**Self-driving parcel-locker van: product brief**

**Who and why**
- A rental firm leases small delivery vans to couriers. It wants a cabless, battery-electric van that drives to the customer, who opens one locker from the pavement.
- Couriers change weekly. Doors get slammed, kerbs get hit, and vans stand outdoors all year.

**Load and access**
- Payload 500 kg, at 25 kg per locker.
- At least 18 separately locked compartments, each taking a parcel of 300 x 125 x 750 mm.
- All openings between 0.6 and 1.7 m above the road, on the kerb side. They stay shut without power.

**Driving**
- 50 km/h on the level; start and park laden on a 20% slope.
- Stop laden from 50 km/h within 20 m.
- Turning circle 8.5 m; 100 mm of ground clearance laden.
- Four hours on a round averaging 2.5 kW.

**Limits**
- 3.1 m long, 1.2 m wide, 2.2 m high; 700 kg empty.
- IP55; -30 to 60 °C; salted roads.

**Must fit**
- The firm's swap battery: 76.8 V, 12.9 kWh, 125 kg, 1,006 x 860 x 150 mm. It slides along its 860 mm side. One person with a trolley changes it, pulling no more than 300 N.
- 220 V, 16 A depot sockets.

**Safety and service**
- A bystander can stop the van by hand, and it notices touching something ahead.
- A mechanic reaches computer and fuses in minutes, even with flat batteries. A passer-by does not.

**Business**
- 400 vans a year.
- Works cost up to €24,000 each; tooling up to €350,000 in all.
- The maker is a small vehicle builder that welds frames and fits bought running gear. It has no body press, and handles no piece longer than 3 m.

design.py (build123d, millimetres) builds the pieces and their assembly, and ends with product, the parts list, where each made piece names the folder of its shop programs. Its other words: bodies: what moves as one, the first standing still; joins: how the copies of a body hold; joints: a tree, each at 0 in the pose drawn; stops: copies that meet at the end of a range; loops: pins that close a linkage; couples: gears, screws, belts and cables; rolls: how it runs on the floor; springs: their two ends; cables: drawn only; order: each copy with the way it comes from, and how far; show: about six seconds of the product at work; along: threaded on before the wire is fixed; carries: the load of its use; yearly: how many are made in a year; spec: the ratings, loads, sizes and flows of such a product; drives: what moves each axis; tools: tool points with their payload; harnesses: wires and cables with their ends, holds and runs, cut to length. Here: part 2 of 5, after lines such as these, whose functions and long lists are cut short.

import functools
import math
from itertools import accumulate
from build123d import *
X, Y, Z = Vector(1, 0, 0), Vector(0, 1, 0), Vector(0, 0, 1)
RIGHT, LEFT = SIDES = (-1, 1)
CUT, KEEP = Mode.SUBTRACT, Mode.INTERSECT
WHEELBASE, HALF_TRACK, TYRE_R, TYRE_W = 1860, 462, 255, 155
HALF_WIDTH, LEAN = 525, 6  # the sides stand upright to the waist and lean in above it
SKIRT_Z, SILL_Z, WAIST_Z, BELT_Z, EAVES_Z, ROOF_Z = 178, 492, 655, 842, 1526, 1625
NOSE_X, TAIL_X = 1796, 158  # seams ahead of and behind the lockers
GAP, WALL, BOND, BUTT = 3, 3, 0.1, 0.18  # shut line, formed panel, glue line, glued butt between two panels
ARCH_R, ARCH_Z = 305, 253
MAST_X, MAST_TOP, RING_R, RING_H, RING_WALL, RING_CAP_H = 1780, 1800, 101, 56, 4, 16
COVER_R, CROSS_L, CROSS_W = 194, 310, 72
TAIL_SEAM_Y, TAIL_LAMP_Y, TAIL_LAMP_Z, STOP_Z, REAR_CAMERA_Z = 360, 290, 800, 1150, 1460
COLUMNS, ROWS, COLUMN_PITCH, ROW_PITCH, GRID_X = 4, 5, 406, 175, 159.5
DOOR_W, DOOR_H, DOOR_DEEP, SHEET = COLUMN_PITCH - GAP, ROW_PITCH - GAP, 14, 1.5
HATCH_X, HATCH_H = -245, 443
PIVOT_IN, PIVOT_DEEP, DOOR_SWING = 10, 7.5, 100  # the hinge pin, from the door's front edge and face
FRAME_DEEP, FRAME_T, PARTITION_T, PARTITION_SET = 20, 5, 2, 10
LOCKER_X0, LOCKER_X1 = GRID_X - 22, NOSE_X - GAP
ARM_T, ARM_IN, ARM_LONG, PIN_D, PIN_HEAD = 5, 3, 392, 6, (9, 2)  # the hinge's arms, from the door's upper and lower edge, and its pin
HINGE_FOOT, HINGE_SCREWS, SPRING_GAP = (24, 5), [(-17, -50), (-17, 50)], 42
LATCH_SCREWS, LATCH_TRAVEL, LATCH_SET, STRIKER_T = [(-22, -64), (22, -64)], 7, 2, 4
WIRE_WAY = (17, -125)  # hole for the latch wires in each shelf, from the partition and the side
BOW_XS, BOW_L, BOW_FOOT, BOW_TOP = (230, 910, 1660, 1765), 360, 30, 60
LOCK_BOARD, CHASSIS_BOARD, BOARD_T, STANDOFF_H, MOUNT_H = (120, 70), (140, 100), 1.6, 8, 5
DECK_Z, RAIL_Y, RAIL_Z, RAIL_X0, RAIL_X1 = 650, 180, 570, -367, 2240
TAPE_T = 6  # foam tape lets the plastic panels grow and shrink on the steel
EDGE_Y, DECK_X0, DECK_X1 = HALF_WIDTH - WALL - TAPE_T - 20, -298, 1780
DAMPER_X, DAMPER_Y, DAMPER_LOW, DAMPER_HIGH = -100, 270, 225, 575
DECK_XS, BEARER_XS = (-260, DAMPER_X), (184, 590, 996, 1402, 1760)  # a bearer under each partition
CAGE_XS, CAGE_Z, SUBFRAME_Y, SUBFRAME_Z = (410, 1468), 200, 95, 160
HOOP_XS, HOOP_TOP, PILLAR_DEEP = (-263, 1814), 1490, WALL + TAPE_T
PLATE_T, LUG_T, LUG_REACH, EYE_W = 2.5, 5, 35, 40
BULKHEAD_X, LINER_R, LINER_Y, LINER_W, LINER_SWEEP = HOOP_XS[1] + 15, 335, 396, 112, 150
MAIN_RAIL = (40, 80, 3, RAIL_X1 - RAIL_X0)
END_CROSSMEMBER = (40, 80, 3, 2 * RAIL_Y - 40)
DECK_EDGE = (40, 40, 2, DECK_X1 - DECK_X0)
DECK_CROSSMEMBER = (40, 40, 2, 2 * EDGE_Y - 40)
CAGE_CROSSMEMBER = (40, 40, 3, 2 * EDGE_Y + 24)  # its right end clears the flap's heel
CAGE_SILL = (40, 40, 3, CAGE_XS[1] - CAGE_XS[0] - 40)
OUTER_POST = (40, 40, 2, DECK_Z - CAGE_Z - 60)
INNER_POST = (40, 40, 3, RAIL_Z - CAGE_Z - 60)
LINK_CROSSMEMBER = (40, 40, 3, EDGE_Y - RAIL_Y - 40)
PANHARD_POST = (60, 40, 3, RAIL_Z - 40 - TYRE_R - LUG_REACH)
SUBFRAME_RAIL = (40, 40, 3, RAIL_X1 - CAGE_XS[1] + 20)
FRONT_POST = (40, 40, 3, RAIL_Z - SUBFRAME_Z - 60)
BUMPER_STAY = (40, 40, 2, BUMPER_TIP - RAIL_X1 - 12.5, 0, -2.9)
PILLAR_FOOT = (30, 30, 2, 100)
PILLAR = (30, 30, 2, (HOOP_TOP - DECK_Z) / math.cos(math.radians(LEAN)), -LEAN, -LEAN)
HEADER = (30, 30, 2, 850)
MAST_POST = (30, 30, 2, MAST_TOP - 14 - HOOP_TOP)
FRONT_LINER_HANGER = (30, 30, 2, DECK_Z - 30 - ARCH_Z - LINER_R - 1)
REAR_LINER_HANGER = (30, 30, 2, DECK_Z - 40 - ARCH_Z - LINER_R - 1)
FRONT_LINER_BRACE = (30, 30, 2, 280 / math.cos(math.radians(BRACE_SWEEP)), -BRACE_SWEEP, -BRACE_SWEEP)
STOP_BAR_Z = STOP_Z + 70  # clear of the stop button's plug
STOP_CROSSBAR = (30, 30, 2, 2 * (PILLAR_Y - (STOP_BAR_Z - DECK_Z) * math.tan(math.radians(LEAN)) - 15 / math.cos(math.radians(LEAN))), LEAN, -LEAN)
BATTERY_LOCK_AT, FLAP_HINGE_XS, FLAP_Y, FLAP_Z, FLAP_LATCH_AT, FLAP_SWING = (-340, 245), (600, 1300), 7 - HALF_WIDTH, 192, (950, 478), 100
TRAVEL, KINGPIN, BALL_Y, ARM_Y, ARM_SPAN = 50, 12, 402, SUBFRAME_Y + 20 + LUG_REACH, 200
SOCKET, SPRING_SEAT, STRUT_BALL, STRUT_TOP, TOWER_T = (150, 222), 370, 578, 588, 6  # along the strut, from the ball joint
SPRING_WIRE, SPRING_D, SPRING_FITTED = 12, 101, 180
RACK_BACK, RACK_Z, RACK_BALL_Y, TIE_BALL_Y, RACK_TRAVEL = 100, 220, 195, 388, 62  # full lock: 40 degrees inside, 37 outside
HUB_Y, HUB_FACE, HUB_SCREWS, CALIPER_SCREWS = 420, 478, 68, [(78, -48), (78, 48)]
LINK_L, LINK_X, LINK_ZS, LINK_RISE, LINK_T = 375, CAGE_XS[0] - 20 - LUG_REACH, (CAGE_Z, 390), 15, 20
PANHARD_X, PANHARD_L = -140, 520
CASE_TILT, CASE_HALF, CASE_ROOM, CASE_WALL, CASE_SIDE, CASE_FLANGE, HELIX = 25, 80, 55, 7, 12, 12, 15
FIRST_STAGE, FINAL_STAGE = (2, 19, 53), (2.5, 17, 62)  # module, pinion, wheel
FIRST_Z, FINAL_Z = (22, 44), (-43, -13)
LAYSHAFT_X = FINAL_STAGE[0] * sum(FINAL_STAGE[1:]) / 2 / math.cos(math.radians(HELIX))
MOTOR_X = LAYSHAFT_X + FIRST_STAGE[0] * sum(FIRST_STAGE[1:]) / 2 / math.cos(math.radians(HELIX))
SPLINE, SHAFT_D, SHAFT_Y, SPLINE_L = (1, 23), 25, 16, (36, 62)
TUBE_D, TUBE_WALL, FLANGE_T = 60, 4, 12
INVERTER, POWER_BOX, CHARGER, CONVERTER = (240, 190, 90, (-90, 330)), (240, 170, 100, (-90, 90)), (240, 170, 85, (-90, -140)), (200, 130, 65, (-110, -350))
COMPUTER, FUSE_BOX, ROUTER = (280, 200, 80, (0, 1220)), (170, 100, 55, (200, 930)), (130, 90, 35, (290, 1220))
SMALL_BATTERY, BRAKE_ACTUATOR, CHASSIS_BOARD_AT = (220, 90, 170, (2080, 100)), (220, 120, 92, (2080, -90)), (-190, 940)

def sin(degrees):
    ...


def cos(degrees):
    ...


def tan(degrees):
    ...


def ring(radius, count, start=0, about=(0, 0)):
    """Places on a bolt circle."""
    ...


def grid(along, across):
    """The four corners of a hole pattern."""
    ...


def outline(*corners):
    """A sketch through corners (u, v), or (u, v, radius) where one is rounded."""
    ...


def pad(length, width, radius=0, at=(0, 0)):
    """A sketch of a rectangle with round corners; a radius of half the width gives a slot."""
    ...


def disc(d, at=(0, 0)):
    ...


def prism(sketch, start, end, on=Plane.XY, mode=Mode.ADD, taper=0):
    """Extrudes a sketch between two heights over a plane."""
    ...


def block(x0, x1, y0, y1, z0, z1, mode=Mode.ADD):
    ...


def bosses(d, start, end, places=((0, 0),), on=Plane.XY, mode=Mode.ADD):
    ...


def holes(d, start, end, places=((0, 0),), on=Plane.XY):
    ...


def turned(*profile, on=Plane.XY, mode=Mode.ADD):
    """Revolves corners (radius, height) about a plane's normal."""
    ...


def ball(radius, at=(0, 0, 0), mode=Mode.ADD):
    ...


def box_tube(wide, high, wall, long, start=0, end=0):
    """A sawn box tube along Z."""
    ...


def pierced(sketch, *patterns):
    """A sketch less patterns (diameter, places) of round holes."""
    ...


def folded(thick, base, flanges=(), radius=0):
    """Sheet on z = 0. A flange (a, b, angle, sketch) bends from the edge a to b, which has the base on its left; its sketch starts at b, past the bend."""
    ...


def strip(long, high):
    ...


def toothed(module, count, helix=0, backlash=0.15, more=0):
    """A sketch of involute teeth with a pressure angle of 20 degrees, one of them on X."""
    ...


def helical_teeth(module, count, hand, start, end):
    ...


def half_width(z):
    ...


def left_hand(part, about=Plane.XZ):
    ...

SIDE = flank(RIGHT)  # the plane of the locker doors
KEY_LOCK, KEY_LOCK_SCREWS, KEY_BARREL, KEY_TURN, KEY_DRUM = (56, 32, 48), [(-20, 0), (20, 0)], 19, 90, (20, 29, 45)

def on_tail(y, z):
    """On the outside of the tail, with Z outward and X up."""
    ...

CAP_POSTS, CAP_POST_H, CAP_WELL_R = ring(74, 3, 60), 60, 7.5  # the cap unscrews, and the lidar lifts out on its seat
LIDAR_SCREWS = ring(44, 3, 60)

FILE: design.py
RIM_OFFSET, STUDS = 22, ring(50, 4, 45)  # 14 x 4.5J, PCD 4 x 100
COVER_FACE, COVER_WALL, COVER_LIP = 78, 2.5, 66
RIM_WEB, HOOK_ROOT, HOOK_LEAN, HOOK_T, BARB = 40, 112.8, 4, 2.5, 1.4
HOOK_R = HOOK_ROOT + tan(HOOK_LEAN) * (COVER_FACE - 2 * COVER_WALL - RIM_WEB + BOND)


def make_rim():
    with BuildPart() as rim:
        turned((194, -57), (178, -57), (178, -30), (162, -20), (162, 20), (178, 30), (178, 57), (194, 57), (194, 61), (175, 61), (175, 32), (159, 22), (140, 44), (95, 44), (72, RIM_OFFSET + 5),
               (30.1, RIM_OFFSET + 5), (30.1, RIM_OFFSET), (73, RIM_OFFSET), (96, RIM_WEB), (138, RIM_WEB), (159, 16), (159, -22), (175, -32), (175, -61), (194, -61))
        holes(13, 0, 40, STUDS)
        holes(28, 28, 50, ring(136, 8))
        with PolarLocations(HOOK_R - 4.85, 4), Locations((0, 0, RIM_WEB)):
            Box(10, 21.5, 10, mode=CUT)  # the flanks of these slots centre the cover by its hooks
    return rim.part


def cross(length, width, radius):
    return pad(length, width, radius) + pad(width, length, radius)


def make_wheel_cover():
    under = COVER_FACE - COVER_WALL
    with BuildPart() as cover:
        turned((0, COVER_FACE), (168, COVER_FACE, 40), (COVER_R - 0.5, 72, 4), (COVER_R, COVER_LIP), (COVER_R - COVER_WALL, COVER_LIP), (COVER_R - 3, 70, 1.5), (180, 72.7),
               (179.8, 61), (178.5, 61), (178.3, 73.1), (167, under), (0, under))  # a rib seats on the rim
        with BuildSketch(Plane.XY.offset(under - 1)) as slots:
            add(cross(CROSS_L, CROSS_W, CROSS_W / 2))
            fillet(slots.vertices().sort_by_distance((0, 0, 0))[:4], 8)
        extrude(amount=5, mode=CUT)
    return cover.part


def cover_hook():
    root, catch = COVER_FACE - 2 * COVER_WALL, RIM_WEB - BOND
    with BuildPart(mode=Mode.PRIVATE) as hook:
        prism(outline((HOOK_ROOT - HOOK_T, root), (HOOK_ROOT, root), (HOOK_R, catch), (HOOK_R + BARB, catch), (HOOK_R - 0.3, catch - 5), (HOOK_R - 1.6, catch - 5)), -12, 12, Plane.XZ)
        prism(outline((-12, root), (12, root), (10, catch - 5), (-10, catch - 5)), 100, 120, Plane.YZ, KEEP)
    return hook.part


def make_wheel_cross():
    top = COVER_FACE - COVER_WALL
    with BuildPart() as spokes:
        prism(cross(234, CROSS_W + 16, 12), top - COVER_WALL, top)
        turned((0, top), (34, top), (33, top + 5, 2), (0, top + 6))
        turned((0, top - COVER_WALL), (32, top - COVER_WALL), (30.8, top + 2.6), (0, top + 3.5), mode=CUT)
        with PolarLocations(HOOK_ROOT + 5, 4), Locations((0, 0, top)):
            Box(10, 30, 10, mode=CUT)
        hook = cover_hook()
        with PolarLocations(0, 4):
            add(hook)
    return spokes.part


# ======== Frame
def make_main_rail():
    return box_tube(*MAIN_RAIL)


def make_end_crossmember():
    return box_tube(*END_CROSSMEMBER)


def make_deck_edge():
    return box_tube(*DECK_EDGE)


def make_deck_crossmember():
    return box_tube(*DECK_CROSSMEMBER)


def make_cage_crossmember():
    return box_tube(*CAGE_CROSSMEMBER)


def make_cage_sill():
    return box_tube(*CAGE_SILL)


def make_outer_post():
    return box_tube(*OUTER_POST)


def make_inner_post():
    return box_tube(*INNER_POST)


def make_link_crossmember():
    return box_tube(*LINK_CROSSMEMBER)


def make_panhard_post():
    return box_tube(*PANHARD_POST)


def make_subframe_rail():
    return box_tube(*SUBFRAME_RAIL)


def make_rail_plug():
    # it covers the sawn front end of a subframe rail; the rear end drains
    wide, high, wall, _ = SUBFRAME_RAIL
    bore = wide - 2 * wall
    with BuildPart() as plug:
        prism(pad(wide, high, 2 * wall), 0, 2.5)
        fillet(plug.edges().group_by(Axis.Z)[-1], 2)
        prism(pad(bore - 4, bore - 4, wall), -14, 0)
        for z in (-4, -8, -12):
            prism(pad(bore, bore, wall), z - 1, z)  # ribs, 0.5 wider all round when free
        prism(pad(bore - 7, bore - 7, wall / 2), -14, 0, mode=CUT)
    return plug.part


def make_front_post():
    return box_tube(*FRONT_POST)


def make_bumper_stay():
    return box_tube(*BUMPER_STAY)


def make_pillar_foot():
    return box_tube(*PILLAR_FOOT)


def make_pillar():
    return box_tube(*PILLAR)


def make_header():
    return box_tube(*HEADER)


def make_mast_post():
    return box_tube(*MAST_POST)


def make_front_liner_hanger():
    return box_tube(*FRONT_LINER_HANGER)


def make_rear_liner_hanger():
    return box_tube(*REAR_LINER_HANGER)


def make_front_liner_brace():
    return box_tube(*FRONT_LINER_BRACE)


def liner_plate(*corners):
    """An upright plate, drawn from the arch's centre, with one edge cut to fit the wheel liner."""
    return folded(LUG_T, outline(*corners) - disc(2 * LINER_R + 2.3))


def make_rear_liner_strap():
    top = DECK_Z - 40 - ARCH_Z
    return liner_plate((250, 160), (290, 160), (290, top), (250, top))


def make_liner_stay():
    return liner_plate((320, 0), (408, 0), (408, 30), (320, 30))


def make_stop_crossbar():
    return box_tube(*STOP_CROSSBAR)


def make_stop_cheek():
    # its rear edge stands 1 behind the tail panel, beside the stop button
    low, high = [(on_tail(32, z).position.X + WALL + 1, z) for z in (STOP_Z - 30, STOP_Z + 30)]
    front = HOOP_XS[0] - 15
    return folded(LUG_T, outline(low, (front - 42, STOP_Z - 30), (front, STOP_BAR_Z - 15), (front, STOP_BAR_Z + 15), high))


DECK_BOLTS, CLINCH_HOLES = [(x, side * 360) for x in BEARER_XS for side in SIDES], {5: 6.4, 6: 8.7}
BEARER_HOLES = [(0, DECK_CROSSMEMBER[3] / 2 + y) for _, y in DECK_BOLTS[:2]]
FLAP_SCREW_XS = [x + side * 48 for x in FLAP_HINGE_XS for side in SIDES]
FLAP_SILL_HOLES, LOCK_HOLE = [(5, x - CAGE_XS[0] - 20) for x in FLAP_SCREW_XS], (BATTERY_LOCK_AT[1] - CAGE_Z - 20, BATTERY_LOCK_AT[0])


def make_locker_bearer():
    with BuildPart() as bearer:
        add(box_tube(*DECK_CROSSMEMBER))
        holes(7, -20, 0, BEARER_HOLES, Plane.XZ)
        holes(14, 0, 20, BEARER_HOLES, Plane.XZ)  # the bolt's head passes the lower wall
    return bearer.part


def make_flap_sill():
    with BuildPart() as sill:
        add(box_tube(*CAGE_SILL))
        holes(7, -20, -10, FLAP_SILL_HOLES, Plane.YZ)
    return sill.part


BATTERY_RAIL = (40, 4, 2 * EDGE_Y - 10)  # leg, wall, long


def make_rear_battery_rail(long=BATTERY_RAIL[2]):
    leg, wall, _ = BATTERY_RAIL
    with BuildPart() as rail:
        prism(outline((0, 0), (leg, 0), (leg, wall), (wall, wall), (wall, leg), (0, leg)), -long / 2, long / 2)
    return rail.part


def make_front_battery_rail():
    with BuildPart() as rail:
        add(make_rear_battery_rail())
        holes(10.5, 0, 5, [LOCK_HOLE], Plane.YZ)
    return rail.part


def make_battery_keeper():
    return make_rear_battery_rail(2 * RAIL_Y + 40)


def make_glide_strip():
    return folded(6, pad(28, 900, 3))


BELLY_DRAINS = grid(980, 870)  # one in each corner of the battery's cage


def make_belly_pan():
    long = CAGE_XS[1] - CAGE_XS[0] - 10
    pan = pad(long, 2 * EDGE_Y - 30, 5) - [pad(36, 46, 3, (long / 2, side * SUBFRAME_Y)) for side in SIDES]
    return folded(SHEET, pierced(pan, (6, BELLY_DRAINS)))


SOCKET_SCREWS, RACK_PAD_HOLES = grid(140, 44), [(-42, 0), (42, 0)]


def make_socket_plate():
    return folded(LUG_T, pierced(pad(170, 140, 3, (0, -15)), (5, SOCKET_SCREWS)))


def make_pivot_lug():
    return folded(LUG_T, pierced(outline((-LUG_REACH, -20), (20, -20, 19), (20, 20, 19), (-LUG_REACH, 20)), (12.4, [(0, 0)])))


def make_rack_pad():
    return folded(12, pierced(pad(116, 40, 3), (8, RACK_PAD_HOLES)))


STRUT_STUDS, TOWER_W = ring(44, 3, 90), 130


def make_tower_top():
    return folded(TOWER_T, pierced(pad(TOWER_W, 140, 3), (58, [(0, 0)]), (9, STRUT_STUDS)))


def make_tower_cheek():
    # X inward under the tower's top, Y up the strut
    def cheek(y, z):
        y, z = BALL_Y - y, z - SUBFRAME_Z
        return y * cos(KINGPIN) - z * sin(KINGPIN), y * sin(KINGPIN) + z * cos(KINGPIN) - STRUT_TOP
    corners = [(-70, 0), (70, 0), cheek(RAIL_Y - 16, RAIL_Z + 40), cheek(RAIL_Y + 20, RAIL_Z + 40), cheek(RAIL_Y + 20, RAIL_Z - 34), cheek(RAIL_Y + 45, RAIL_Z - 34), (-70, -34)]
    return folded(TOWER_T, outline(*corners))


def make_wheel_liner():
    with BuildPart() as liner:
        revolve(Plane.XZ * pad(1, LINER_W, 0, (LINER_R + 0.5, LINER_W / 2)), Axis.Z, LINER_SWEEP)
    return liner.part


def feet(*units):
    """The fixing screws of electric units, on their plate."""
    return [(x + u, y + v) for long, wide, _, (x, y) in units for u, v in grid(long - 16, wide - 24)]


def board_holes(board, at=(0, 0)):
    return [(at[0] + u, at[1] + v) for u, v in grid(board[0] - 10, board[1] - 10)]


BAY_UNITS, BULKHEAD_UNITS, TRAY_UNITS = (INVERTER, POWER_BOX, CHARGER, CONVERTER), (COMPUTER, FUSE_BOX, ROUTER), (SMALL_BATTERY, BRAKE_ACTUATOR)
BAY_HOLE, BAY_HOLE_D, EARTH_AT = (85, -25), 60, (110, -140)
BAY_SLOT, BAY_SLOTS = (70, 230, 15), [(BAY_HOLE[0], side * 335) for side in SIDES]


def make_bay_floor():
    floor = pad(380, 2 * EDGE_Y - 30, 3, (-55, 0)) - [pad(*BAY_SLOT, at) for at in BAY_SLOTS]
    return folded(PLATE_T, pierced(floor, (BAY_HOLE_D, [BAY_HOLE]), (CLINCH_HOLES[5], feet(*BAY_UNITS)), (6, [EARTH_AT])))


def make_slot_edging():
    def slot(more):
        return pad(BAY_SLOT[0] + 2 * more, BAY_SLOT[1] + 2 * more, BAY_SLOT[2] + more)
    with BuildPart() as edging:
        prism(slot(3) - slot(-2), PLATE_T, PLATE_T + 2)
        prism(slot(0) - slot(-2), 0, PLATE_T)
        prism(slot(1) - slot(-2), -2, 0)
    return edging.part


def make_bulkhead():
    plate = outline((-492, 790, 5), (492, 790, 5), (420, HOOP_TOP - 5, 5), (-420, HOOP_TOP - 5, 5))
    return folded(PLATE_T, pierced(plate, (CLINCH_HOLES[5], feet(*BULKHEAD_UNITS)), (4.2, board_holes(CHASSIS_BOARD, CHASSIS_BOARD_AT))))


def make_nose_tray():
    return folded(PLATE_T, pierced(pad(280, 470, 5, (2085, 0)), (CLINCH_HOLES[5], feet(*TRAY_UNITS))))


def make_hatch_latch_plate():
    return folded(PLATE_T, pierced(pad(70, 60, 3, (0, -52)), (4.5, LATCH_SCREWS)))


def make_flap_latch_plate():
    top = DECK_Z - 40 - FLAP_LATCH_AT[1]
    return folded(PLATE_T, pierced(outline((-35, -82, 3), (35, -82, 3), (top, -42), (top, -8), (35, -22), (-35, -22, 3)), (4.5, LATCH_SCREWS)))


KEY_PLATE = (60, 50, 3)


def make_key_lock_plate():
    return folded(PLATE_T, pierced(pad(*KEY_PLATE), (KEY_BARREL + 0.5, [(0, 0)]), (5.5, KEY_LOCK_SCREWS)))


MAST_SCREWS = [(BULKHEAD_X + 15 - MAST_X, side * 26) for side in SIDES]


def make_mast_head():
    return folded(8, pierced(pad(36, 72, 4, (MAST_SCREWS[0][0], 0)), (6, MAST_SCREWS)))


def make_lidar_seat():
    return folded(6, pierced(disc(184), (6.6, MAST_SCREWS), (5.5, LIDAR_SCREWS), (6, CAP_POSTS), (24, [(0, 0)])))


def make_foam_tape():
    return folded(TAPE_T, pad(22, 340, 2))


def make_foam_pad():
    return folded(TAPE_T, pad(16, 76, 2))


# ======== Lockers
def shelf_z(row):
    """The underside of a shelf."""
    return DECK_Z + row * ROW_PITCH * cos(LEAN)


GRID_XS = [GRID_X + k * COLUMN_PITCH for k in range(COLUMNS)]
PARTITION_XS = [x + PARTITION_SET for x in GRID_XS] + [GRID_X + COLUMNS * COLUMN_PITCH]
LOCK_BOARDS_AT = [(x + 150, -190) for x in PARTITION_XS[:-1]]
LIP_DEEP = (WAIST_Z - DECK_Z - SHEET / 2 * cos(LEAN)) / sin(LEAN)


def wire_ways(row):
    return [(x + WIRE_WAY[0], -half_width(shelf_z(row)) - WIRE_WAY[1]) for x in PARTITION_XS[:-1]]


def shelf_outline(row, front):
    back = half_width(shelf_z(row) + SHEET) - SHEET / cos(LEAN) if row else HALF_WIDTH - WALL - 1
    return outline((LOCKER_X0, front), (LOCKER_X1, front), (LOCKER_X1, back), (TAIL_X + GAP, back), (TAIL_X + GAP, back - 4), (LOCKER_X0, back - 4))


def shelf(row):
    # it butts on the face frame
    plate = shelf_outline(row, tan(LEAN) * (shelf_z(row) + SHEET - WAIST_Z) + (FRAME_DEEP + FRAME_T) / cos(LEAN) - HALF_WIDTH)
    if row == 0:
        return folded(SHEET, pierced(plate, (CLINCH_HOLES[6], DECK_BOLTS)))
    return folded(SHEET, pierced(plate - [pad(PARTITION_T + 0.4, 600, 0, (x + 0.1, 300)) for x in PARTITION_XS], (24, wire_ways(row))))


def make_locker_floor():
    return shelf(0)


def make_first_shelf():
    return shelf(1)


def make_second_shelf():
    return shelf(2)


def make_third_shelf():
    return shelf(3)


def make_fourth_shelf():
    return shelf(4)


BOW_HOLES = [(side * 150, -SHEET - BOW_FOOT / 2) for side in SIDES]
BOW_SCREWS = [(x + back, y) for x in BOW_XS for y, back in BOW_HOLES]


def ceiling_blank():
    """Its lip turns up square to the doors, and reaches over them."""
    setback = 2 * SHEET * tan(LEAN / 2)
    front = SIDE.from_local_coords((0, ROWS * ROW_PITCH - SHEET / 2, -LIP_DEEP)).Y + setback
    standoffs = [place for at in LOCK_BOARDS_AT for place in board_holes(LOCK_BOARD, at)]
    base = pierced(shelf_outline(ROWS, front), (24, wire_ways(ROWS)), (4.2, standoffs), (6, BOW_SCREWS))
    return SHEET, base, [((LOCKER_X0, front), (LOCKER_X1, front), LEAN, strip(LOCKER_X1 - LOCKER_X0, LIP_DEEP - setback - WALL - 1))], SHEET


def make_locker_ceiling():
    return folded(*ceiling_blank())


def make_partition():
    # slotted to cross the shelves
    def edge(side, z, deep):
        return side * (HALF_WIDTH - tan(LEAN) * (z - WAIST_Z) - deep / cos(LEAN)), z
    low, high, deep = shelf_z(0) + SHEET, shelf_z(ROWS), FRAME_DEEP + FRAME_T
    wall = outline(edge(RIGHT, low, deep), edge(LEFT, low, WALL + 1), edge(LEFT, high, WALL + 1), edge(RIGHT, high, deep))
    wall -= [pad(600, SHEET + 0.4, 0, (-300, shelf_z(row) + SHEET / 2 + 0.2)) for row in range(1, ROWS)]
    screws = [SIDE.from_local_coords((0, (row + 0.5) * ROW_PITCH + v, w - LATCH_SET)) for row in range(ROWS) for v, w in LATCH_SCREWS]
    return folded(PARTITION_T, pierced(wall, (5, [(p.Y, p.Z) for p in screws])))  # the play in these holes sets the latch


DOORS = [(x, (row + 0.5) * ROW_PITCH) for x in GRID_XS for row in range(ROWS)]  # the middle of each latch edge
HATCH = (GRID_X - COLUMN_PITCH, (HATCH_H + GAP) / 2)
HINGE_SPOTS = [(x + COLUMN_PITCH - GAP / 2 - PIVOT_IN, v) for x, v in DOORS + [(HATCH[0], HATCH[1] + side * (HATCH_H - DOOR_H) / 2) for side in SIDES]]
OPENING, STRIKER_SLOT, SEAL_RING = (334, 140, 8, (195, 0)), (8, 18, 2, (PARTITION_SET + PARTITION_T / 2 + 7, -2)), (352, 142, 9, (187, 0))


def make_face_frame():
    left, low, high = HINGE_SPOTS[-1][0] - HINGE_FOOT[0] - 4, -2.5, ROWS * ROW_PITCH - SHEET / 2
    with BuildPart() as frame:
        with BuildSketch():
            add(outline((left, low), (LOCKER_X1, low), (LOCKER_X1, high), (left, high)))
            openings = pad(*OPENING) + pad(*STRIKER_SLOT)
            with Locations(*DOORS):
                add(openings, mode=CUT)
            with Locations(*HINGE_SPOTS), Locations(*HINGE_SCREWS):
                Circle(2.5, mode=CUT)
        extrude(amount=FRAME_T)
    return frame.part


def make_locker_back():
    return folded(SHEET, strip(LOCKER_X1 - TAIL_X - GAP, ROWS * ROW_PITCH + SHEET / 2))


EDGE_TRIM_T = 8


def make_edge_trim():
    return folded(EDGE_TRIM_T, strip(ROWS * ROW_PITCH - GAP, FRAME_DEEP))


def roof_bow_blank():
    # a Z section
    web, half = ROOF_Z - WALL - BOND - shelf_z(ROWS) - SHEET, BOW_L / 2
    low, high = 2 * SHEET, web - 2 * SHEET
    base = pad(BOW_L, high - low, 0, (0, web / 2))
    foot = pierced(strip(BOW_L, BOW_FOOT), (CLINCH_HOLES[5], [(half + y, BOW_FOOT / 2) for y, _ in BOW_HOLES]))
    return SHEET, base, [((-half, low), (half, low), -90, foot), ((half, high), (-half, high), 90, strip(BOW_L, BOW_TOP))], SHEET


def make_roof_bow():
    return folded(*roof_bow_blank())


def door_blank(high=DOOR_H):
    """A pan, face down, with its hinge edge on x = 0. The flanges end short of the hinge pin."""
    wide, half, leg, start = DOOR_W - 2 * SHEET, high / 2 - 2 * SHEET, DOOR_DEEP - 2 * SHEET, PIVOT_IN + 8
    flanges = [((start, -half), (wide - 1, -half), 90, strip(wide - 1 - start, leg)), ((wide - 1, half), (start, half), 90, strip(wide - 1 - start, leg)),
               ((wide, 1 - half), (wide, half - 1), 90, strip(2 * half - 2, leg))]
    edge = [(wide, half), (start - 2, half), (start - 2, high / 2), (0, high / 2, 1.5)]
    return SHEET, outline(*edge, *[(c[0], -c[1], *c[2:]) for c in edge[::-1]]), flanges, SHEET


def make_locker_door():
    return folded(*door_blank())


def make_side_hatch():
    return folded(*door_blank(HATCH_H))


# The hinge: X forward, Y outward, Z the pin. The noses of both arms stop on the block's foot
HINGE_HALF, KNUCKLE_R, PIN_HOLE, FOOT_TOP = DOOR_H / 2 - ARM_IN, 5.5, PIN_D + 0.2, PIVOT_DEEP - FRAME_DEEP + HINGE_FOOT[1]
HINGE_GAPS = [(-HINGE_HALF, ARM_T + 0.2 - HINGE_HALF), (-SPRING_GAP / 2, SPRING_GAP / 2), (HINGE_HALF - ARM_T - 0.2, HINGE_HALF)]


def hinge_section():
    floor, neck = PIVOT_DEEP - FRAME_DEEP, -KNUCKLE_R
    return outline((-HINGE_FOOT[0], floor, 0.5), (-floor / tan(DOOR_SWING), floor, 0.5), (-neck / tan(DOOR_SWING), neck, 0.5), (KNUCKLE_R, neck, KNUCKLE_R - 0.1),
                   (KNUCKLE_R, KNUCKLE_R, KNUCKLE_R - 0.1), (-4.4, KNUCKLE_R, KNUCKLE_R), (-9, FOOT_TOP, 2), (-HINGE_FOOT[0], FOOT_TOP, 0.5))


def make_hinge_block():
    with BuildPart() as hinge:
        prism(hinge_section(), -HINGE_HALF, HINGE_HALF)
        for start, end in HINGE_GAPS:
            block(-12, 12, FOOT_TOP, 12, start, end, CUT)
        holes(PIN_HOLE, -HINGE_HALF, HINGE_HALF)
        holes(6, 0, FRAME_DEEP, HINGE_SCREWS, Plane.XZ)  # their play sets the shut lines
    return hinge.part


def make_hinge_arm():
    top, reach = PIVOT_DEEP - SHEET, PIVOT_IN - ARM_LONG
    return folded(ARM_T, pierced(outline((reach, top), (reach, 0, 2), (reach / 3, -7), (6.5, -7, 6.4), (6.5, 0), (PIVOT_IN, 0), (PIVOT_IN, top)), (PIN_HOLE, [(0, 0)])))


def make_hinge_pin():
    with BuildPart() as pin:
        bosses(PIN_D, -2 * HINGE_HALF - ARM_IN, 0)
        bosses(PIN_HEAD[0], 0, PIN_HEAD[1])
    return pin.part


def make_grommet(groove=24, panel=SHEET):
    r = groove / 2
    with BuildPart() as grommet:
        turned((r - 3, -3), (r, -3), (r + 1, 0), (r, 0), (r, panel), (r + 3, panel), (r + 3, panel + 2), (r - 3, panel + 2))
    return grommet.part


def make_tie_mount():
    # the bundle lies along X, the tie passes under the bridge
    with BuildPart() as mount:
        prism(pad(20, 20, 2), 0, 1.5)
        prism(pad(10, 6), 0, MOUNT_H)
        block(-3, 3, -3, 3, 1.5, MOUNT_H - 1.5, CUT)
    return mount.part


SPRING_LEGS = [(-20, PIVOT_DEEP - SHEET, 19.1), (-20, FOOT_TOP, -19.1)]


def make_door_spring():
    # on the hinge pin; one leg lies on the door, the other on the block
    with BuildPart() as spring:
        turned((3.4, -20), (5.2, -20), (5.2, 20), (3.4, 20))
        for x, y, z in SPRING_LEGS:
            way = math.copysign(1, y)
            prism(outline((0, way * 3.5), (0, way * 5.1), (x, y), (x, y - way * 1.8)), z - 0.9, z + 0.9)
    return spring.part


def make_door_seal():
    # 22 high when free; it rings the opening and the striker's slot
    long, wide, radius, at = SEAL_RING
    with BuildPart() as seal:
        prism(pad(long + 12, wide + 12, radius + 6, at) - pad(*SEAL_RING), -FRAME_DEEP, -SHEET)
    return seal.part


def striker_blank():
    """A hook with a ramp that lifts the latch's bolt; X is up the door, Y outward."""
    root, neck = LATCH_SET - SHEET - 2 * STRIKER_T, LATCH_SET - FRAME_DEEP + 2
    hook = outline((-16, root), (-16, neck), (-8, neck), (-8, -48, 1), (-3.5, -48), (2.5, -40), (2.5, -36.3), (-2.4, -36.3), (-2.4, -28), (4, -28), (4, neck), (12, neck), (12, root))
    return STRIKER_T, hook, [((12, root), (-16, root), 90, strip(28, 30))], STRIKER_T


def make_striker():
    return folded(*striker_blank())


def make_latch():
    with BuildPart() as latch:
        prism(pad(60, 56, 3, (0, -52)), 0, 14)
        block(-10, 6, -52, -20, 3, 12, CUT)  # the striker's way
        block(-2, 18 + LATCH_TRAVEL, -36.05, -29.95, 1.95, 13.05, CUT)
        holes(4, 0, 10, LATCH_SCREWS)
    return latch.part


def make_latch_bolt():
    with BuildPart() as bolt:
        prism(outline((-2, -36), (18, -36), (18, -30), (2, -30), (-2, -35)), 2, 13)
    return bolt.part


RIVET_HEAD = 0.6


def make_flap_hinge():
    # Z is the pin, X inward, Y up; the heel of the other leaf stops under the bar
    reach, slope = -FLAP_Y - EDGE_Y - RIVET_HEAD, tan(FLAP_SWING - 90)
    with BuildPart() as leaf:
        block(reach - PLATE_T, reach, -6, 22, -60, 60)
        prism(outline((6, 6 * slope), (reach, reach * slope), (reach, 9), (6, 5)), -38, 38)
        for side in SIDES:
            block(0, reach, -1, 3.8, side * 30.1, side * 38)
            bosses(7.6, side * 30.1, side * 38)
        bosses(4, -38, 38)
        holes(5.5, 0, 30, [(CAGE_Z + 5 - FLAP_Z, side * 48) for side in SIDES], Plane.YZ)
    return leaf.part


def make_flap_hinge_leaf():
    with BuildPart() as leaf:
        bosses(7.6, -30, 30)
        block(-3.9, 0, -13, 45, -30, 30)
        holes(4.1, -30, 30)
    return leaf.part


def bare_board(size):
    return folded(BOARD_T, pierced(pad(*size), (3.2, board_holes(size))))


def make_lock_board():
    return bare_board(LOCK_BOARD)


def make_chassis_board():
    return bare_board(CHASSIS_BOARD)


# ======== Hubs, brakes, front suspension and steering. At a hub Z is the axle, outward from the middle of the van
HUB_HOLES = grid(HUB_SCREWS, HUB_SCREWS)


def make_hub_bearing():
    with BuildPart() as bearing:
        prism(pad(88, 88, 10), HUB_Y, HUB_Y + 14)
        bosses(72, HUB_Y, HUB_FACE - 12.1)
        holes(44.1, HUB_Y, HUB_FACE)
        holes(52, HUB_Y, HUB_Y + 6)
        holes(10, HUB_Y, HUB_Y + 14, HUB_HOLES)
    return bearing.part


def spline_bore(start, end):
    prism(toothed(*SPLINE, backlash=0.05, more=0.1), start, end, mode=CUT)


def make_hub_flange():
    with BuildPart() as hub:
        turned((0, HUB_Y + 1), (25, HUB_Y + 1), (25, HUB_Y + 5.9), (22, HUB_Y + 5.9), (22, HUB_FACE - 12), (64, HUB_FACE - 12), (64, HUB_FACE), (30, HUB_FACE), (30, HUB_FACE + 15), (29, HUB_FACE + 16), (0, HUB_FACE + 16))
        bosses(12, HUB_FACE, HUB_FACE + 28, STUDS)
        spline_bore(HUB_Y, HUB_FACE + 0.5)
    return hub.part


def make_brake_disc():
    with BuildPart() as disc:
        turned((30.1, 0), (66, 0), (66, -36), (115, -36), (115, -26), (72, -26), (72, 6), (30.1, 6), on=Plane.XY.offset(HUB_FACE))
        holes(13, HUB_FACE, HUB_FACE + 6, STUDS)
    return disc.part


def make_front_caliper():
    with BuildPart() as caliper:
        prism(outline((66, -60, 10), (92, -60, 10), (100, -30), (100, 30), (92, 60, 10), (66, 60, 10)), HUB_Y, HUB_Y + 14)
        prism(outline((80, -36, 6), (132, -36, 16), (132, 36, 16), (80, 36, 6)), HUB_Y + 2, HUB_Y + 48)
        bosses(40, HUB_Y - 18, HUB_Y + 2, [(112, 0)])
        holes(234, HUB_FACE - 36.3, HUB_FACE - 25.7)
        holes(10, HUB_Y, HUB_Y + 14, CALIPER_SCREWS)
    return caliper.part


def make_rear_caliper():
    with BuildPart() as caliper:
        add(make_front_caliper())
        prism(pad(42, 64, 21, (112, 0)), HUB_Y - 52, HUB_Y - 18)  # parking motor
    return caliper.part


KINGPIN_PLANE = Plane((0, SUBFRAME_Z - TYRE_R, BALL_Y), X, (0, cos(KINGPIN), -sin(KINGPIN)))
KNUCKLE_BACK, KNUCKLE_ARM, KNUCKLE_TOP, STRUT_BOSS = HUB_Y - 18, (-73, -55), 324, (64, 82, 8, (0, 91))
NUT_WINDOW, WINDOW_DEEP, SPOT_FACE = (36, 60, 6.5, (0, KNUCKLE_ARM[1] + 30)), 42, 26
STRUT_SEAT = (46, 90, 23, (0, 22))  # it runs out square through the boss's inner face
# The boss is a pinch clamp, slit on its inner side. The bolt across the slit lies in a groove of the strut's spigot, which it keeps from pulling out
SOCKET_D, SOCKET_END, SLIT, GROOVE_R = 36, SOCKET[0] - 7, 3, 7

PINCH_AT, PINCH_HOLE, PINCH_SEAT, PINCH_HALF = (21.5, sum(SOCKET) / 2), 13, 28, 28  # from the kingpin and along it; hole, spot face, half the grip
PINCH_PLANE = Plane(KINGPIN_PLANE.from_local_coords((0, *PINCH_AT)), Y, X)


def knuckle_casting(stock=0):
    """The right knuckle as it leaves the sand, with stock on the faces that are milled."""
    inward = Plane((0, 0, HUB_Y), -X, -Z)
    low, high = KNUCKLE_ARM
    with BuildPart(mode=Mode.PRIVATE) as casting:
        arm = outline((24, HUB_Y + stock), (22, BALL_Y - 20, 10), (-45, BALL_Y - 20, 20), (10 - RACK_BACK, TIE_BALL_Y - 18, 10), (-RACK_BACK - 18, TIE_BALL_Y - 18, 12), (-RACK_BACK - 21, HUB_Y + stock))
        prism(arm, 0, 100, Plane.XZ)
        prism(outline((low - 2.5, HUB_Y + stock), (high + 3.5, HUB_Y + stock), (high + 1.5, KNUCKLE_TOP), (low - 0.5, KNUCKLE_TOP)), -200, 200, Plane.YZ, KEEP)
        prism(outline((48, high - 8), (48, 48, 10), (26, 66), (-91, 61, 11), (-91, -61, 11)), -stock, HUB_Y - KNUCKLE_BACK, inward, taper=1.5)
        prism(pad(*STRUT_BOSS), -stock, HUB_Y - KNUCKLE_TOP, inward, taper=1.5)
    return casting.part


@functools.cache
def make_right_knuckle():
    with BuildPart() as knuckle:
        add(knuckle_casting())
        holes(11, KNUCKLE_BACK, HUB_Y, HUB_HOLES + CALIPER_SCREWS)
        prism(pad(*NUT_WINDOW), HUB_Y - WINDOW_DEEP, HUB_Y, mode=CUT)
        holes(SPOT_FACE, -KNUCKLE_ARM[0], 80, [(0, BALL_Y)], Plane.XZ)
        holes(SPOT_FACE, 50, -KNUCKLE_ARM[1], [(-RACK_BACK, TIE_BALL_Y)], Plane.XZ)
        holes(SOCKET_D, SOCKET_END, SOCKET[1], on=KINGPIN_PLANE)
        prism(pad(*STRUT_SEAT), SOCKET[1], SOCKET[1] + 30, KINGPIN_PLANE, CUT)
        prism(pad(SLIT, 60, 0, (0, 30)), SOCKET_END - 10, SOCKET[1], KINGPIN_PLANE, CUT)
        holes(PINCH_HOLE, -PINCH_HALF, PINCH_HALF, on=PINCH_PLANE)
        for side in SIDES:
            holes(PINCH_SEAT, side * PINCH_HALF, side * (PINCH_HALF + 10), on=PINCH_PLANE)
        holes(12.1, 50, 80, [(0, BALL_Y)], Plane.XZ)
        holes(12, 50, 80, [(-RACK_BACK, TIE_BALL_Y)], Plane.XZ)
    return knuckle.part


def make_left_knuckle():
    return left_hand(make_right_knuckle())


BALL_JOINT_SCREWS = [(0, 40), (0, 92)]


def make_ball_joint():
    # Y runs inward along the arm
    with BuildPart() as joint:
        turned((0, -18), (19, -18, 6), (19, 9), (0, 9))
        prism(pad(32, 96, 8, (0, 58)), 5, 11)
        ball(12.03, mode=CUT)
        turned((0, 0), (6, 0), (14, 12), (0, 12), mode=CUT)
        holes(11, 0, 12, BALL_JOINT_SCREWS)
    return joint.part


def make_ball_stud():
    with BuildPart() as stud:
        ball(12)
        turned((0, 0), (6, 0), (6, 16), (11, 20), (11, 22), (6, 22), (6, 57), (0, 57))
    return stud.part


ARM_L = BALL_Y - ARM_Y


def make_lower_arm():
    # from the ball joint, Y inward
    half, root = ARM_SPAN / 2, ARM_L - 20
    side = [(20, 24, 6), (24, 85, 60), (half + 13, root - 22, 20), (half + 13, root), (half - 13, root), (half - 18, root - 14)]
    arm = outline(*side, *[(-c[0], *c[1:]) for c in side[::-1]]) - outline((0, 120, 8), (62, root - 40, 8), (-62, root - 40, 8))
    return folded(10, pierced(arm, (10, BALL_JOINT_SCREWS)))


BUSH_SEAT = 24.97  # press fit, with retaining compound
ARM_SLEEVE = [(13.5, -15), (19, -15), (20, -14), (20, 14), (19, 15), (13.5, 15), (BUSH_SEAT / 2, 14), (BUSH_SEAT / 2, -14)]


def make_arm_sleeve():
    with BuildPart() as sleeve:
        turned(*ARM_SLEEVE)
    return sleeve.part


def ball_seat(on=Plane.XY):
    """The room in an eye for a pivot ball."""
    ball(11.03, on.origin, CUT)
    for side in SIDES:
        turned((0, 0), (8, 0), (12, side * 8), (17, side * 18), (0, side * 18), on=on, mode=CUT)


def make_pivot_bush():
    with BuildPart() as bush:
        bosses(25, -7, 7)
        ball_seat()
    return bush.part


def make_pivot_ball():
    with BuildPart() as pivot:
        ball(11)
        bosses(16, -EYE_W / 2, EYE_W / 2)
        holes(12.1, -EYE_W / 2, EYE_W / 2)
    return pivot.part


def make_tie_rod_ball():
    with BuildPart() as pivot:
        add(make_pivot_ball())
        turned((7, -EYE_W / 2), (12.5, -EYE_W / 2), (12.5, 2 - EYE_W / 2), (7, 7 - EYE_W / 2))  # a wide foot for the aluminium knuckle
    return pivot.part


def damper_bore(piston, top):
    """The cylinder round a piston 10 thick, and the rod's guide."""
    holes(32.1, piston - TRAVEL - 8, piston + TRAVEL + 18)
    holes(16.1, piston, top)


def make_strut_tube():
    with BuildPart() as tube:
        (low, high), r = SOCKET, SOCKET_D / 2 - 0.02
        turned((0, low), (r - 1, low), (r, low + 1), (r, high), (22, high), (22, SPRING_SEAT - 14), (54, SPRING_SEAT - 4), (54, SPRING_SEAT), (22, SPRING_SEAT), (22, 488), (0, 488))
        damper_bore(350, 488)
        revolve(Plane.XZ * disc(2 * GROOVE_R, PINCH_AT), Axis.Z, mode=CUT)
    return tube.part


def damper_rod(piston, seat, end):
    turned((0, piston), (16, piston), (16, piston + 10), (8, piston + 10), (8, seat), (54, seat), (54, seat + 3), (20, seat + 7), (7, seat + 7), (7, end), (0, end))


def make_strut_rod():
    with BuildPart() as rod:
        damper_rod(350, SPRING_SEAT + SPRING_FITTED, STRUT_BALL)
        ball(13, (0, 0, STRUT_BALL))
    return rod.part


def make_strut_mount():
    with BuildPart() as mount:
        turned((0, STRUT_BALL - 9), (30, STRUT_BALL - 9), (36, STRUT_TOP - 4), (55, STRUT_TOP - 4), (55, STRUT_TOP), (28, STRUT_TOP), (26, STRUT_TOP + 12, 5), (0, STRUT_TOP + 12))
        bosses(8, STRUT_TOP, STRUT_TOP + 17, STRUT_STUDS)
        ball(13.03, (0, 0, STRUT_BALL), CUT)
        holes(20, STRUT_BALL - 10, STRUT_BALL)
    return mount.part


def make_road_spring():
    with BuildPart() as spring:
        bosses(SPRING_D, 0, SPRING_FITTED)
        holes(SPRING_D - 2 * SPRING_WIRE, 0, SPRING_FITTED)
    return spring.part


RACK_SCREWS = [(x, side * SUBFRAME_Y) for x, _ in RACK_PAD_HOLES for side in SIDES]
RACK_FOOT, STEERING_MOTOR = SUBFRAME_Z + 32 - RACK_Z, Plane((-16, 36, 74), Y, X)


def make_rack_housing():
    with BuildPart() as housing:
        bosses(48, -116, 116, on=Plane.XZ)
        for side in SIDES:
            prism(pad(110, 30, 8, (0, side * SUBFRAME_Y)), RACK_FOOT, RACK_FOOT + 10)
        turned((0, -22), (22, -22), (22, 50), (52, 56), (52, 92), (30, 96), (30, 118), (0, 118), on=Plane((-16, -20, 0)))  # pinion, worm wheel, angle sensor
        turned((0, -50), (20, -50), (20, 44), (42, 50), (42, 170, 6), (0, 170), on=STEERING_MOTOR)  # worm and motor
        prism(pad(42, 56, 3), 170, 170 + SOCKET_H, STEERING_MOTOR)  # sockets
        holes(24.1, -116, 116, on=Plane.XZ)
        holes(9, RACK_FOOT, RACK_FOOT + 10, RACK_SCREWS)
    return housing.part


def make_steering_rack():
    with BuildPart() as rack:
        bosses(24, -RACK_BALL_Y, RACK_BALL_Y)
        for side in SIDES:
            bosses(34, side * (116 + RACK_TRAVEL), side * (RACK_BALL_Y + 6))
            ball(11.03, (0, 0, side * RACK_BALL_Y), CUT)
    return rack.part


def make_rack_bellows():
    with BuildPart() as bellows:
        folds = [(28 - 6 * (k % 2), 122 + 7 * k) for k in range(14)]
        turned((24, 111), (26, 111), *folds, *[(r - 2, z) for r, z in folds[::-1]], (24, 116))
    return bellows.part


def make_tie_rod():
    long = TIE_BALL_Y - RACK_BALL_Y
    with BuildPart() as rod:
        ball(11)
        turned((0, 0), (5.5, 0), (5.5, 18), (7, 24), (7, long - 60), (10, long - 60), (10, long - 28), (6, long - 12), (0, long - 12), on=Plane.YZ)
        bosses(34, -7, 7, [(long, 0)])
        ball_seat(Plane((long, 0, 0)))
    return rod.part


# ======== Rear axle
def link(long):
    eyes = pad(long, 28, 0, (long / 2, 0)) + [disc(42, (x, 0)) for x in (0, long)]
    return folded(LINK_T, pierced(eyes, (BUSH_SEAT, [(0, 0), (long, 0)])))


def make_trailing_arm():
    return link(LINK_L)


def make_panhard_rod():
    return link(PANHARD_L)


DAMPER_L, DAMPER_SEAT = DAMPER_HIGH - DAMPER_LOW, 130


def make_damper_tube():
    with BuildPart() as tube:
        bosses(36, -7, 7, on=Plane.XZ)
        turned((0, 12), (7, 12), (7, 24), (19, 28), (19, DAMPER_SEAT - 8), (54, DAMPER_SEAT - 4), (54, DAMPER_SEAT), (19, DAMPER_SEAT), (19, 244), (0, 244))
        damper_bore(120, 244)
        ball_seat(Plane.XZ)
    return tube.part


def make_damper_rod():
    eye = Plane((0, 0, DAMPER_L), X, Y)
    with BuildPart() as rod:
        damper_rod(120, DAMPER_SEAT + SPRING_FITTED, DAMPER_L - 12)
        bosses(36, -7.5, 7.5, on=eye)
        ball_seat(eye)
    return rod.part


AXLE_EYE_X = LINK_X - math.sqrt(LINK_L ** 2 - LINK_RISE ** 2)
AXLE_EYES = [(AXLE_EYE_X, z - LINK_RISE - TYRE_R) for z in LINK_ZS] + [(DAMPER_X, DAMPER_LOW - TYRE_R)]


def make_axle_bracket():
    plate = outline((-122, -52, 18), (-28, -96, 20), (6, -88, 18), (44, -16, 30), (44, 20, 30), (0, 142, 18), (-40, 142, 18), (-44, 24, 20), (-122, -8, 18))
    return folded(LUG_T, pierced(plate, (TUBE_D + 0.3, [(0, 0)]), (12.4, AXLE_EYES)))


def make_panhard_bracket():
    back = PANHARD_X + EYE_W / 2
    with BuildPart() as bracket:
        prism(outline((back, -14), (-10, -26), (-10, 26), (back, 14)), 0, 25)
        holes(TUBE_D, 0, 25)
        holes(12, back, back + 24, [(0, 12.5)], Plane.YZ)
        holes(10.2, back, back + 32, [(0, 12.5)], Plane.YZ)
    return bracket.part


def make_axle_tube():
    with BuildPart() as tube:
        bosses(TUBE_D, CASE_HALF + FLANGE_T, HUB_Y - FLANGE_T)
        holes(TUBE_D - 2 * TUBE_WALL, 0, HUB_Y)
    return tube.part


TUBE_SCREWS = ring(48, 6, 30)
TUBE_FLANGE = [(20, -6), (33, -6), (33.97, -5), (33.97, 0), (59.5, 0), (60, 0.5), (60, FLANGE_T - 0.5), (59.5, FLANGE_T), (14, FLANGE_T), (14, 1), (20, 1)]


def make_tube_flange():
    with BuildPart() as flange:
        turned(*TUBE_FLANGE)
        holes(9, 0, FLANGE_T, TUBE_SCREWS)
    return flange.part


def make_shaft_seal():
    with BuildPart() as seal:
        turned((12.5, -6), (15, -6), (15, -1), (18, -1), (18, -6), (20, -6), (20, 1), (12.5, 1))
    return seal.part


def make_hub_plate():
    return folded(FLANGE_T, pierced(outline((-52, -52, 14), (91, -65, 12), (91, 65, 12), (-52, 52, 14)), (11, HUB_HOLES + CALIPER_SCREWS), (32, [(0, 0)])))


def make_half_shaft():
    with BuildPart() as shaft:
        bosses(SHAFT_D, SHAFT_Y + SPLINE_L[0], HUB_FACE - SPLINE_L[1])
        prism(toothed(*SPLINE), SHAFT_Y, SHAFT_Y + SPLINE_L[0])
        prism(toothed(*SPLINE), HUB_FACE - SPLINE_L[1], HUB_FACE)
    return shaft.part


CASE_RADII = (89, 50)  # the room round the axle and round the motor's shaft
CASE_SLOPE = math.degrees(math.acos((CASE_RADII[0] - CASE_RADII[1]) / MOTOR_X))


def case_rim(x, radius, angle):
    return x + radius * cos(angle), radius * sin(angle)


def case_outline(more):
    big, small = ([case_rim(x, r + more, a) for a in angles] for x, r, angles in zip((0, MOTOR_X), CASE_RADII, ((CASE_SLOPE, 180, -CASE_SLOPE), (-CASE_SLOPE, 0, CASE_SLOPE))))
    return Face(Wire([Edge.make_three_point_arc(*big), Edge.make_line(big[2], small[0]), Edge.make_three_point_arc(*small), Edge.make_line(small[2], big[0])]))


CASE_SCREWS = [case_rim(x, r + 16, side * a) for x, r, a in ((0, CASE_RADII[0], 150), (0, CASE_RADII[0], 90), (MOTOR_X / 2, sum(CASE_RADII) / 2, CASE_SLOPE), (MOTOR_X, CASE_RADII[1], 45)) for side in SIDES]
CASE_DOWELS = [case_rim(0, CASE_RADII[0] + 15, 180), case_rim(MOTOR_X, CASE_RADII[1] + 15, 0)]
DOWEL_SLOT = (9, 8, 4, CASE_DOWELS[1])
MOTOR_HOLES, OIL_PLUGS = ring(37.5, 6, 180), [(MOTOR_X, 0)]
MOTOR_SCREWS = [(MOTOR_X + u, v) for u, v in MOTOR_HOLES[1:]]  # the first gear covers the sixth hole
DRAIN_AT = case_rim(0, 74, -90 - CASE_TILT)
CASE_PLUGS = [*MOTOR_SCREWS, DRAIN_AT]  # through the first five a key reaches the motor's screws
# The axle's ball bearings are tight on the differential, which turns under the load, and a push fit (H7) in the case; both rings of the layshaft's bearings are tight
AXLE_BEARING, LAY_BEARING, SEAT_GRIP, END_PLAY = (40, 68, 15), (20, 47, 14), 0.03, 0.1


def case_room(stock):
    with BuildPart(mode=Mode.PRIVATE) as room:
        prism(case_outline(tan(1.5) * stock), -stock, CASE_ROOM, taper=1.5)
        fillet(room.edges().group_by(Axis.Z)[-1], 3)
    return room.part


def case_casting(stock=0):
    """Half of the gear case, as cast, split face down."""
    with BuildPart(mode=Mode.PRIVATE) as case:
        prism(case_outline(25), -stock, CASE_FLANGE, taper=1.5)
        prism(case_outline(CASE_WALL), 0, CASE_ROOM + CASE_SIDE, taper=1.5)
        fillet(case.faces().filter_by(Plane.XY).sort_by(Axis.Z)[1].inner_wires()[0].edges() + case.edges().group_by(Axis.Z)[-1], 2.5)
        for at, radius, top in (((0, 0), 62, CASE_HALF + stock), ((LAYSHAFT_X, 0), 33, CASE_HALF - 3), ((MOTOR_X, 0), 50, CASE_HALF + stock), (DRAIN_AT, 16, CASE_HALF + stock)):
            prism(disc(2 * radius, at), CASE_ROOM + CASE_SIDE - 1, top, taper=2)
        add(case_room(stock), mode=CUT)
    return case.part


def gear_case(left):
    with BuildPart() as case:
        add(case_casting())
        holes(AXLE_BEARING[1], CASE_ROOM, CASE_ROOM + AXLE_BEARING[2] + END_PLAY)
        holes(60, CASE_ROOM, CASE_HALF)
        holes(68, CASE_HALF - 7, CASE_HALF)
        holes(LAY_BEARING[1] - SEAT_GRIP, CASE_ROOM, CASE_ROOM + LAY_BEARING[2] + END_PLAY, [(LAYSHAFT_X, 0)])
        holes(38, CASE_ROOM, CASE_ROOM + LAY_BEARING[2] + 1.5, [(LAYSHAFT_X, 0)])
        holes(8, CASE_HALF - 15, CASE_HALF, TUBE_SCREWS)
        holes(6.8, CASE_ROOM, CASE_HALF, TUBE_SCREWS)  # these screws are sealed
        holes(8 if left else 9, 0, CASE_FLANGE, CASE_SCREWS)
        holes(8, 0, CASE_FLANGE, CASE_DOWELS[:1 + left])
        if left:
            holes(50, CASE_ROOM, CASE_HALF, [(MOTOR_X, 0)])
            holes(9, CASE_ROOM, CASE_HALF, MOTOR_SCREWS)
        else:
            holes(16, CASE_ROOM, CASE_HALF, OIL_PLUGS + CASE_PLUGS)
            prism(pad(*DOWEL_SLOT), 0, CASE_FLANGE, mode=CUT)
    return case.part


def make_left_gear_case():
    return gear_case(True)


def make_right_gear_case():
    return gear_case(False)


def bearing_ring(bore, outside, wide, inner):
    split_at = bore + 0.32 * (outside - bore)
    with BuildPart() as race:
        bosses(split_at if inner else outside, 0, wide)
        holes(bore if inner else split_at + 0.1, 0, wide)
    return race.part


def axle_bearing_ring(inner):
    bore, outside, wide = AXLE_BEARING
    with BuildPart() as race:
        add(bearing_ring(*AXLE_BEARING, inner))
        with Locations((0, 0, wide / 2)):
            Torus((bore + outside) / 4, 4 if inner else 4.05, mode=Mode.ADD if inner else CUT)
    return race.part


FINAL_SCREWS, FINAL_BORE = ring(55, 6), 84
FIRST_BORE, PINION_BORE = (25, 8, 16), (19, 6, 12.3)  # bore, and the width and reach of its keyway to DIN 6885


def make_final_gear():
    with BuildPart() as gear:
        helical_teeth(FINAL_STAGE[0], FINAL_STAGE[2], -1, *FINAL_Z)
        holes(FINAL_BORE, *FINAL_Z)
        holes(9, *FINAL_Z, FINAL_SCREWS)
    return gear.part


LAY_END, GEAR_KEY, KEY_FLOOR = CASE_ROOM + LAY_BEARING[2], (8, 7, 20), 8.5
LAY_TEETH, KEY_Z = (FINAL_Z[0] - 2, FINAL_Z[1] + 2), sum(FIRST_Z) / 2
JOURNAL_R, GEAR_SEAT_R = 10.005, 12.51  # press fits
LAYSHAFT = [(0, -LAY_END), (9, -LAY_END), (JOURNAL_R, 1 - LAY_END), (JOURNAL_R, -CASE_ROOM), (13.5, -CASE_ROOM), (13.5, LAY_TEETH[0]), (16, LAY_TEETH[0]), (16, FIRST_Z[0]), (GEAR_SEAT_R, FIRST_Z[0]),
            (GEAR_SEAT_R, CASE_ROOM - 2), (11.5, CASE_ROOM - 1), (JOURNAL_R, CASE_ROOM - 1), (JOURNAL_R, LAY_END - 1), (9, LAY_END), (0, LAY_END)]


def make_layshaft():
    with BuildPart() as shaft:
        turned(*LAYSHAFT)
        helical_teeth(*FINAL_STAGE[:2], 1, *LAY_TEETH)
        prism(pad(GEAR_KEY[0], GEAR_KEY[2], GEAR_KEY[0] / 2, (0, KEY_Z)), KEY_FLOOR, 14, Plane.YZ, CUT)
    return shaft.part


def keyed_bore(d, key, reach, start, end):
    holes(d, start, end)
    block(0, reach, -key / 2, key / 2, start, end, CUT)


def make_first_gear():
    with BuildPart() as gear:
        helical_teeth(FIRST_STAGE[0], FIRST_STAGE[2], 1, *FIRST_Z)
        keyed_bore(*FIRST_BORE, *FIRST_Z)
    return gear.part


GEAR_SPACER = [(12.55, FIRST_Z[1]), (16, FIRST_Z[1]), (16, CASE_ROOM - 2), (14, CASE_ROOM), (12.55, CASE_ROOM)]


def make_gear_spacer():
    with BuildPart() as spacer:
        turned(*GEAR_SPACER)
    return spacer.part


PINION_Z = (FIRST_Z[0] - 1, FIRST_Z[1] + 1)


def make_motor_pinion():
    with BuildPart() as pinion:
        helical_teeth(*FIRST_STAGE[:2], -1, *PINION_Z)
        keyed_bore(*PINION_BORE, *PINION_Z)
    return pinion.part


def parallel_key(wide, high, long):
    with BuildPart() as key:
        prism(pad(wide, long, wide / 2), 0, high, Plane.YZ)
    return key.part


def make_motor_stator():
    # z = 0 is its flange
    with BuildPart() as motor:
        turned((0, -6), (24.97, -6), (24.97, 0), (50, 0), (50, 6), (78, 14), (78, 196), (45, 204), (45, 226, 5), (0, 226))
        with Locations((0, 0, 105)), PolarLocations(81, 24, 7.5):
            Box(10, 4, 170)  # cooling fins
        block(20, 92, -92, -20, 110, 190)  # terminal box
        holes(25.1, -6, 215)
        holes(101, 28, 182)
        holes(8, 0, 14, MOTOR_HOLES)
    return motor.part


def make_motor_rotor():
    nose, shoulder = (z - CASE_HALF for z in PINION_Z)
    with BuildPart() as rotor:
        turned((0, nose + 0.5), (9.5, nose + 0.5), (9.5, shoulder), (12.5, shoulder), (12.5, 28.1), (20, 28.1), (20, 40), (50, 40), (50, 170), (20, 170), (20, 181.9), (12.5, 181.9), (12.5, 214), (0, 214))
        prism(pad(6, 20, 3, (0, KEY_Z - CASE_HALF)), 6, 10, Plane.YZ, CUT)
        holes(8, nose, nose + 22)
    return rotor.part
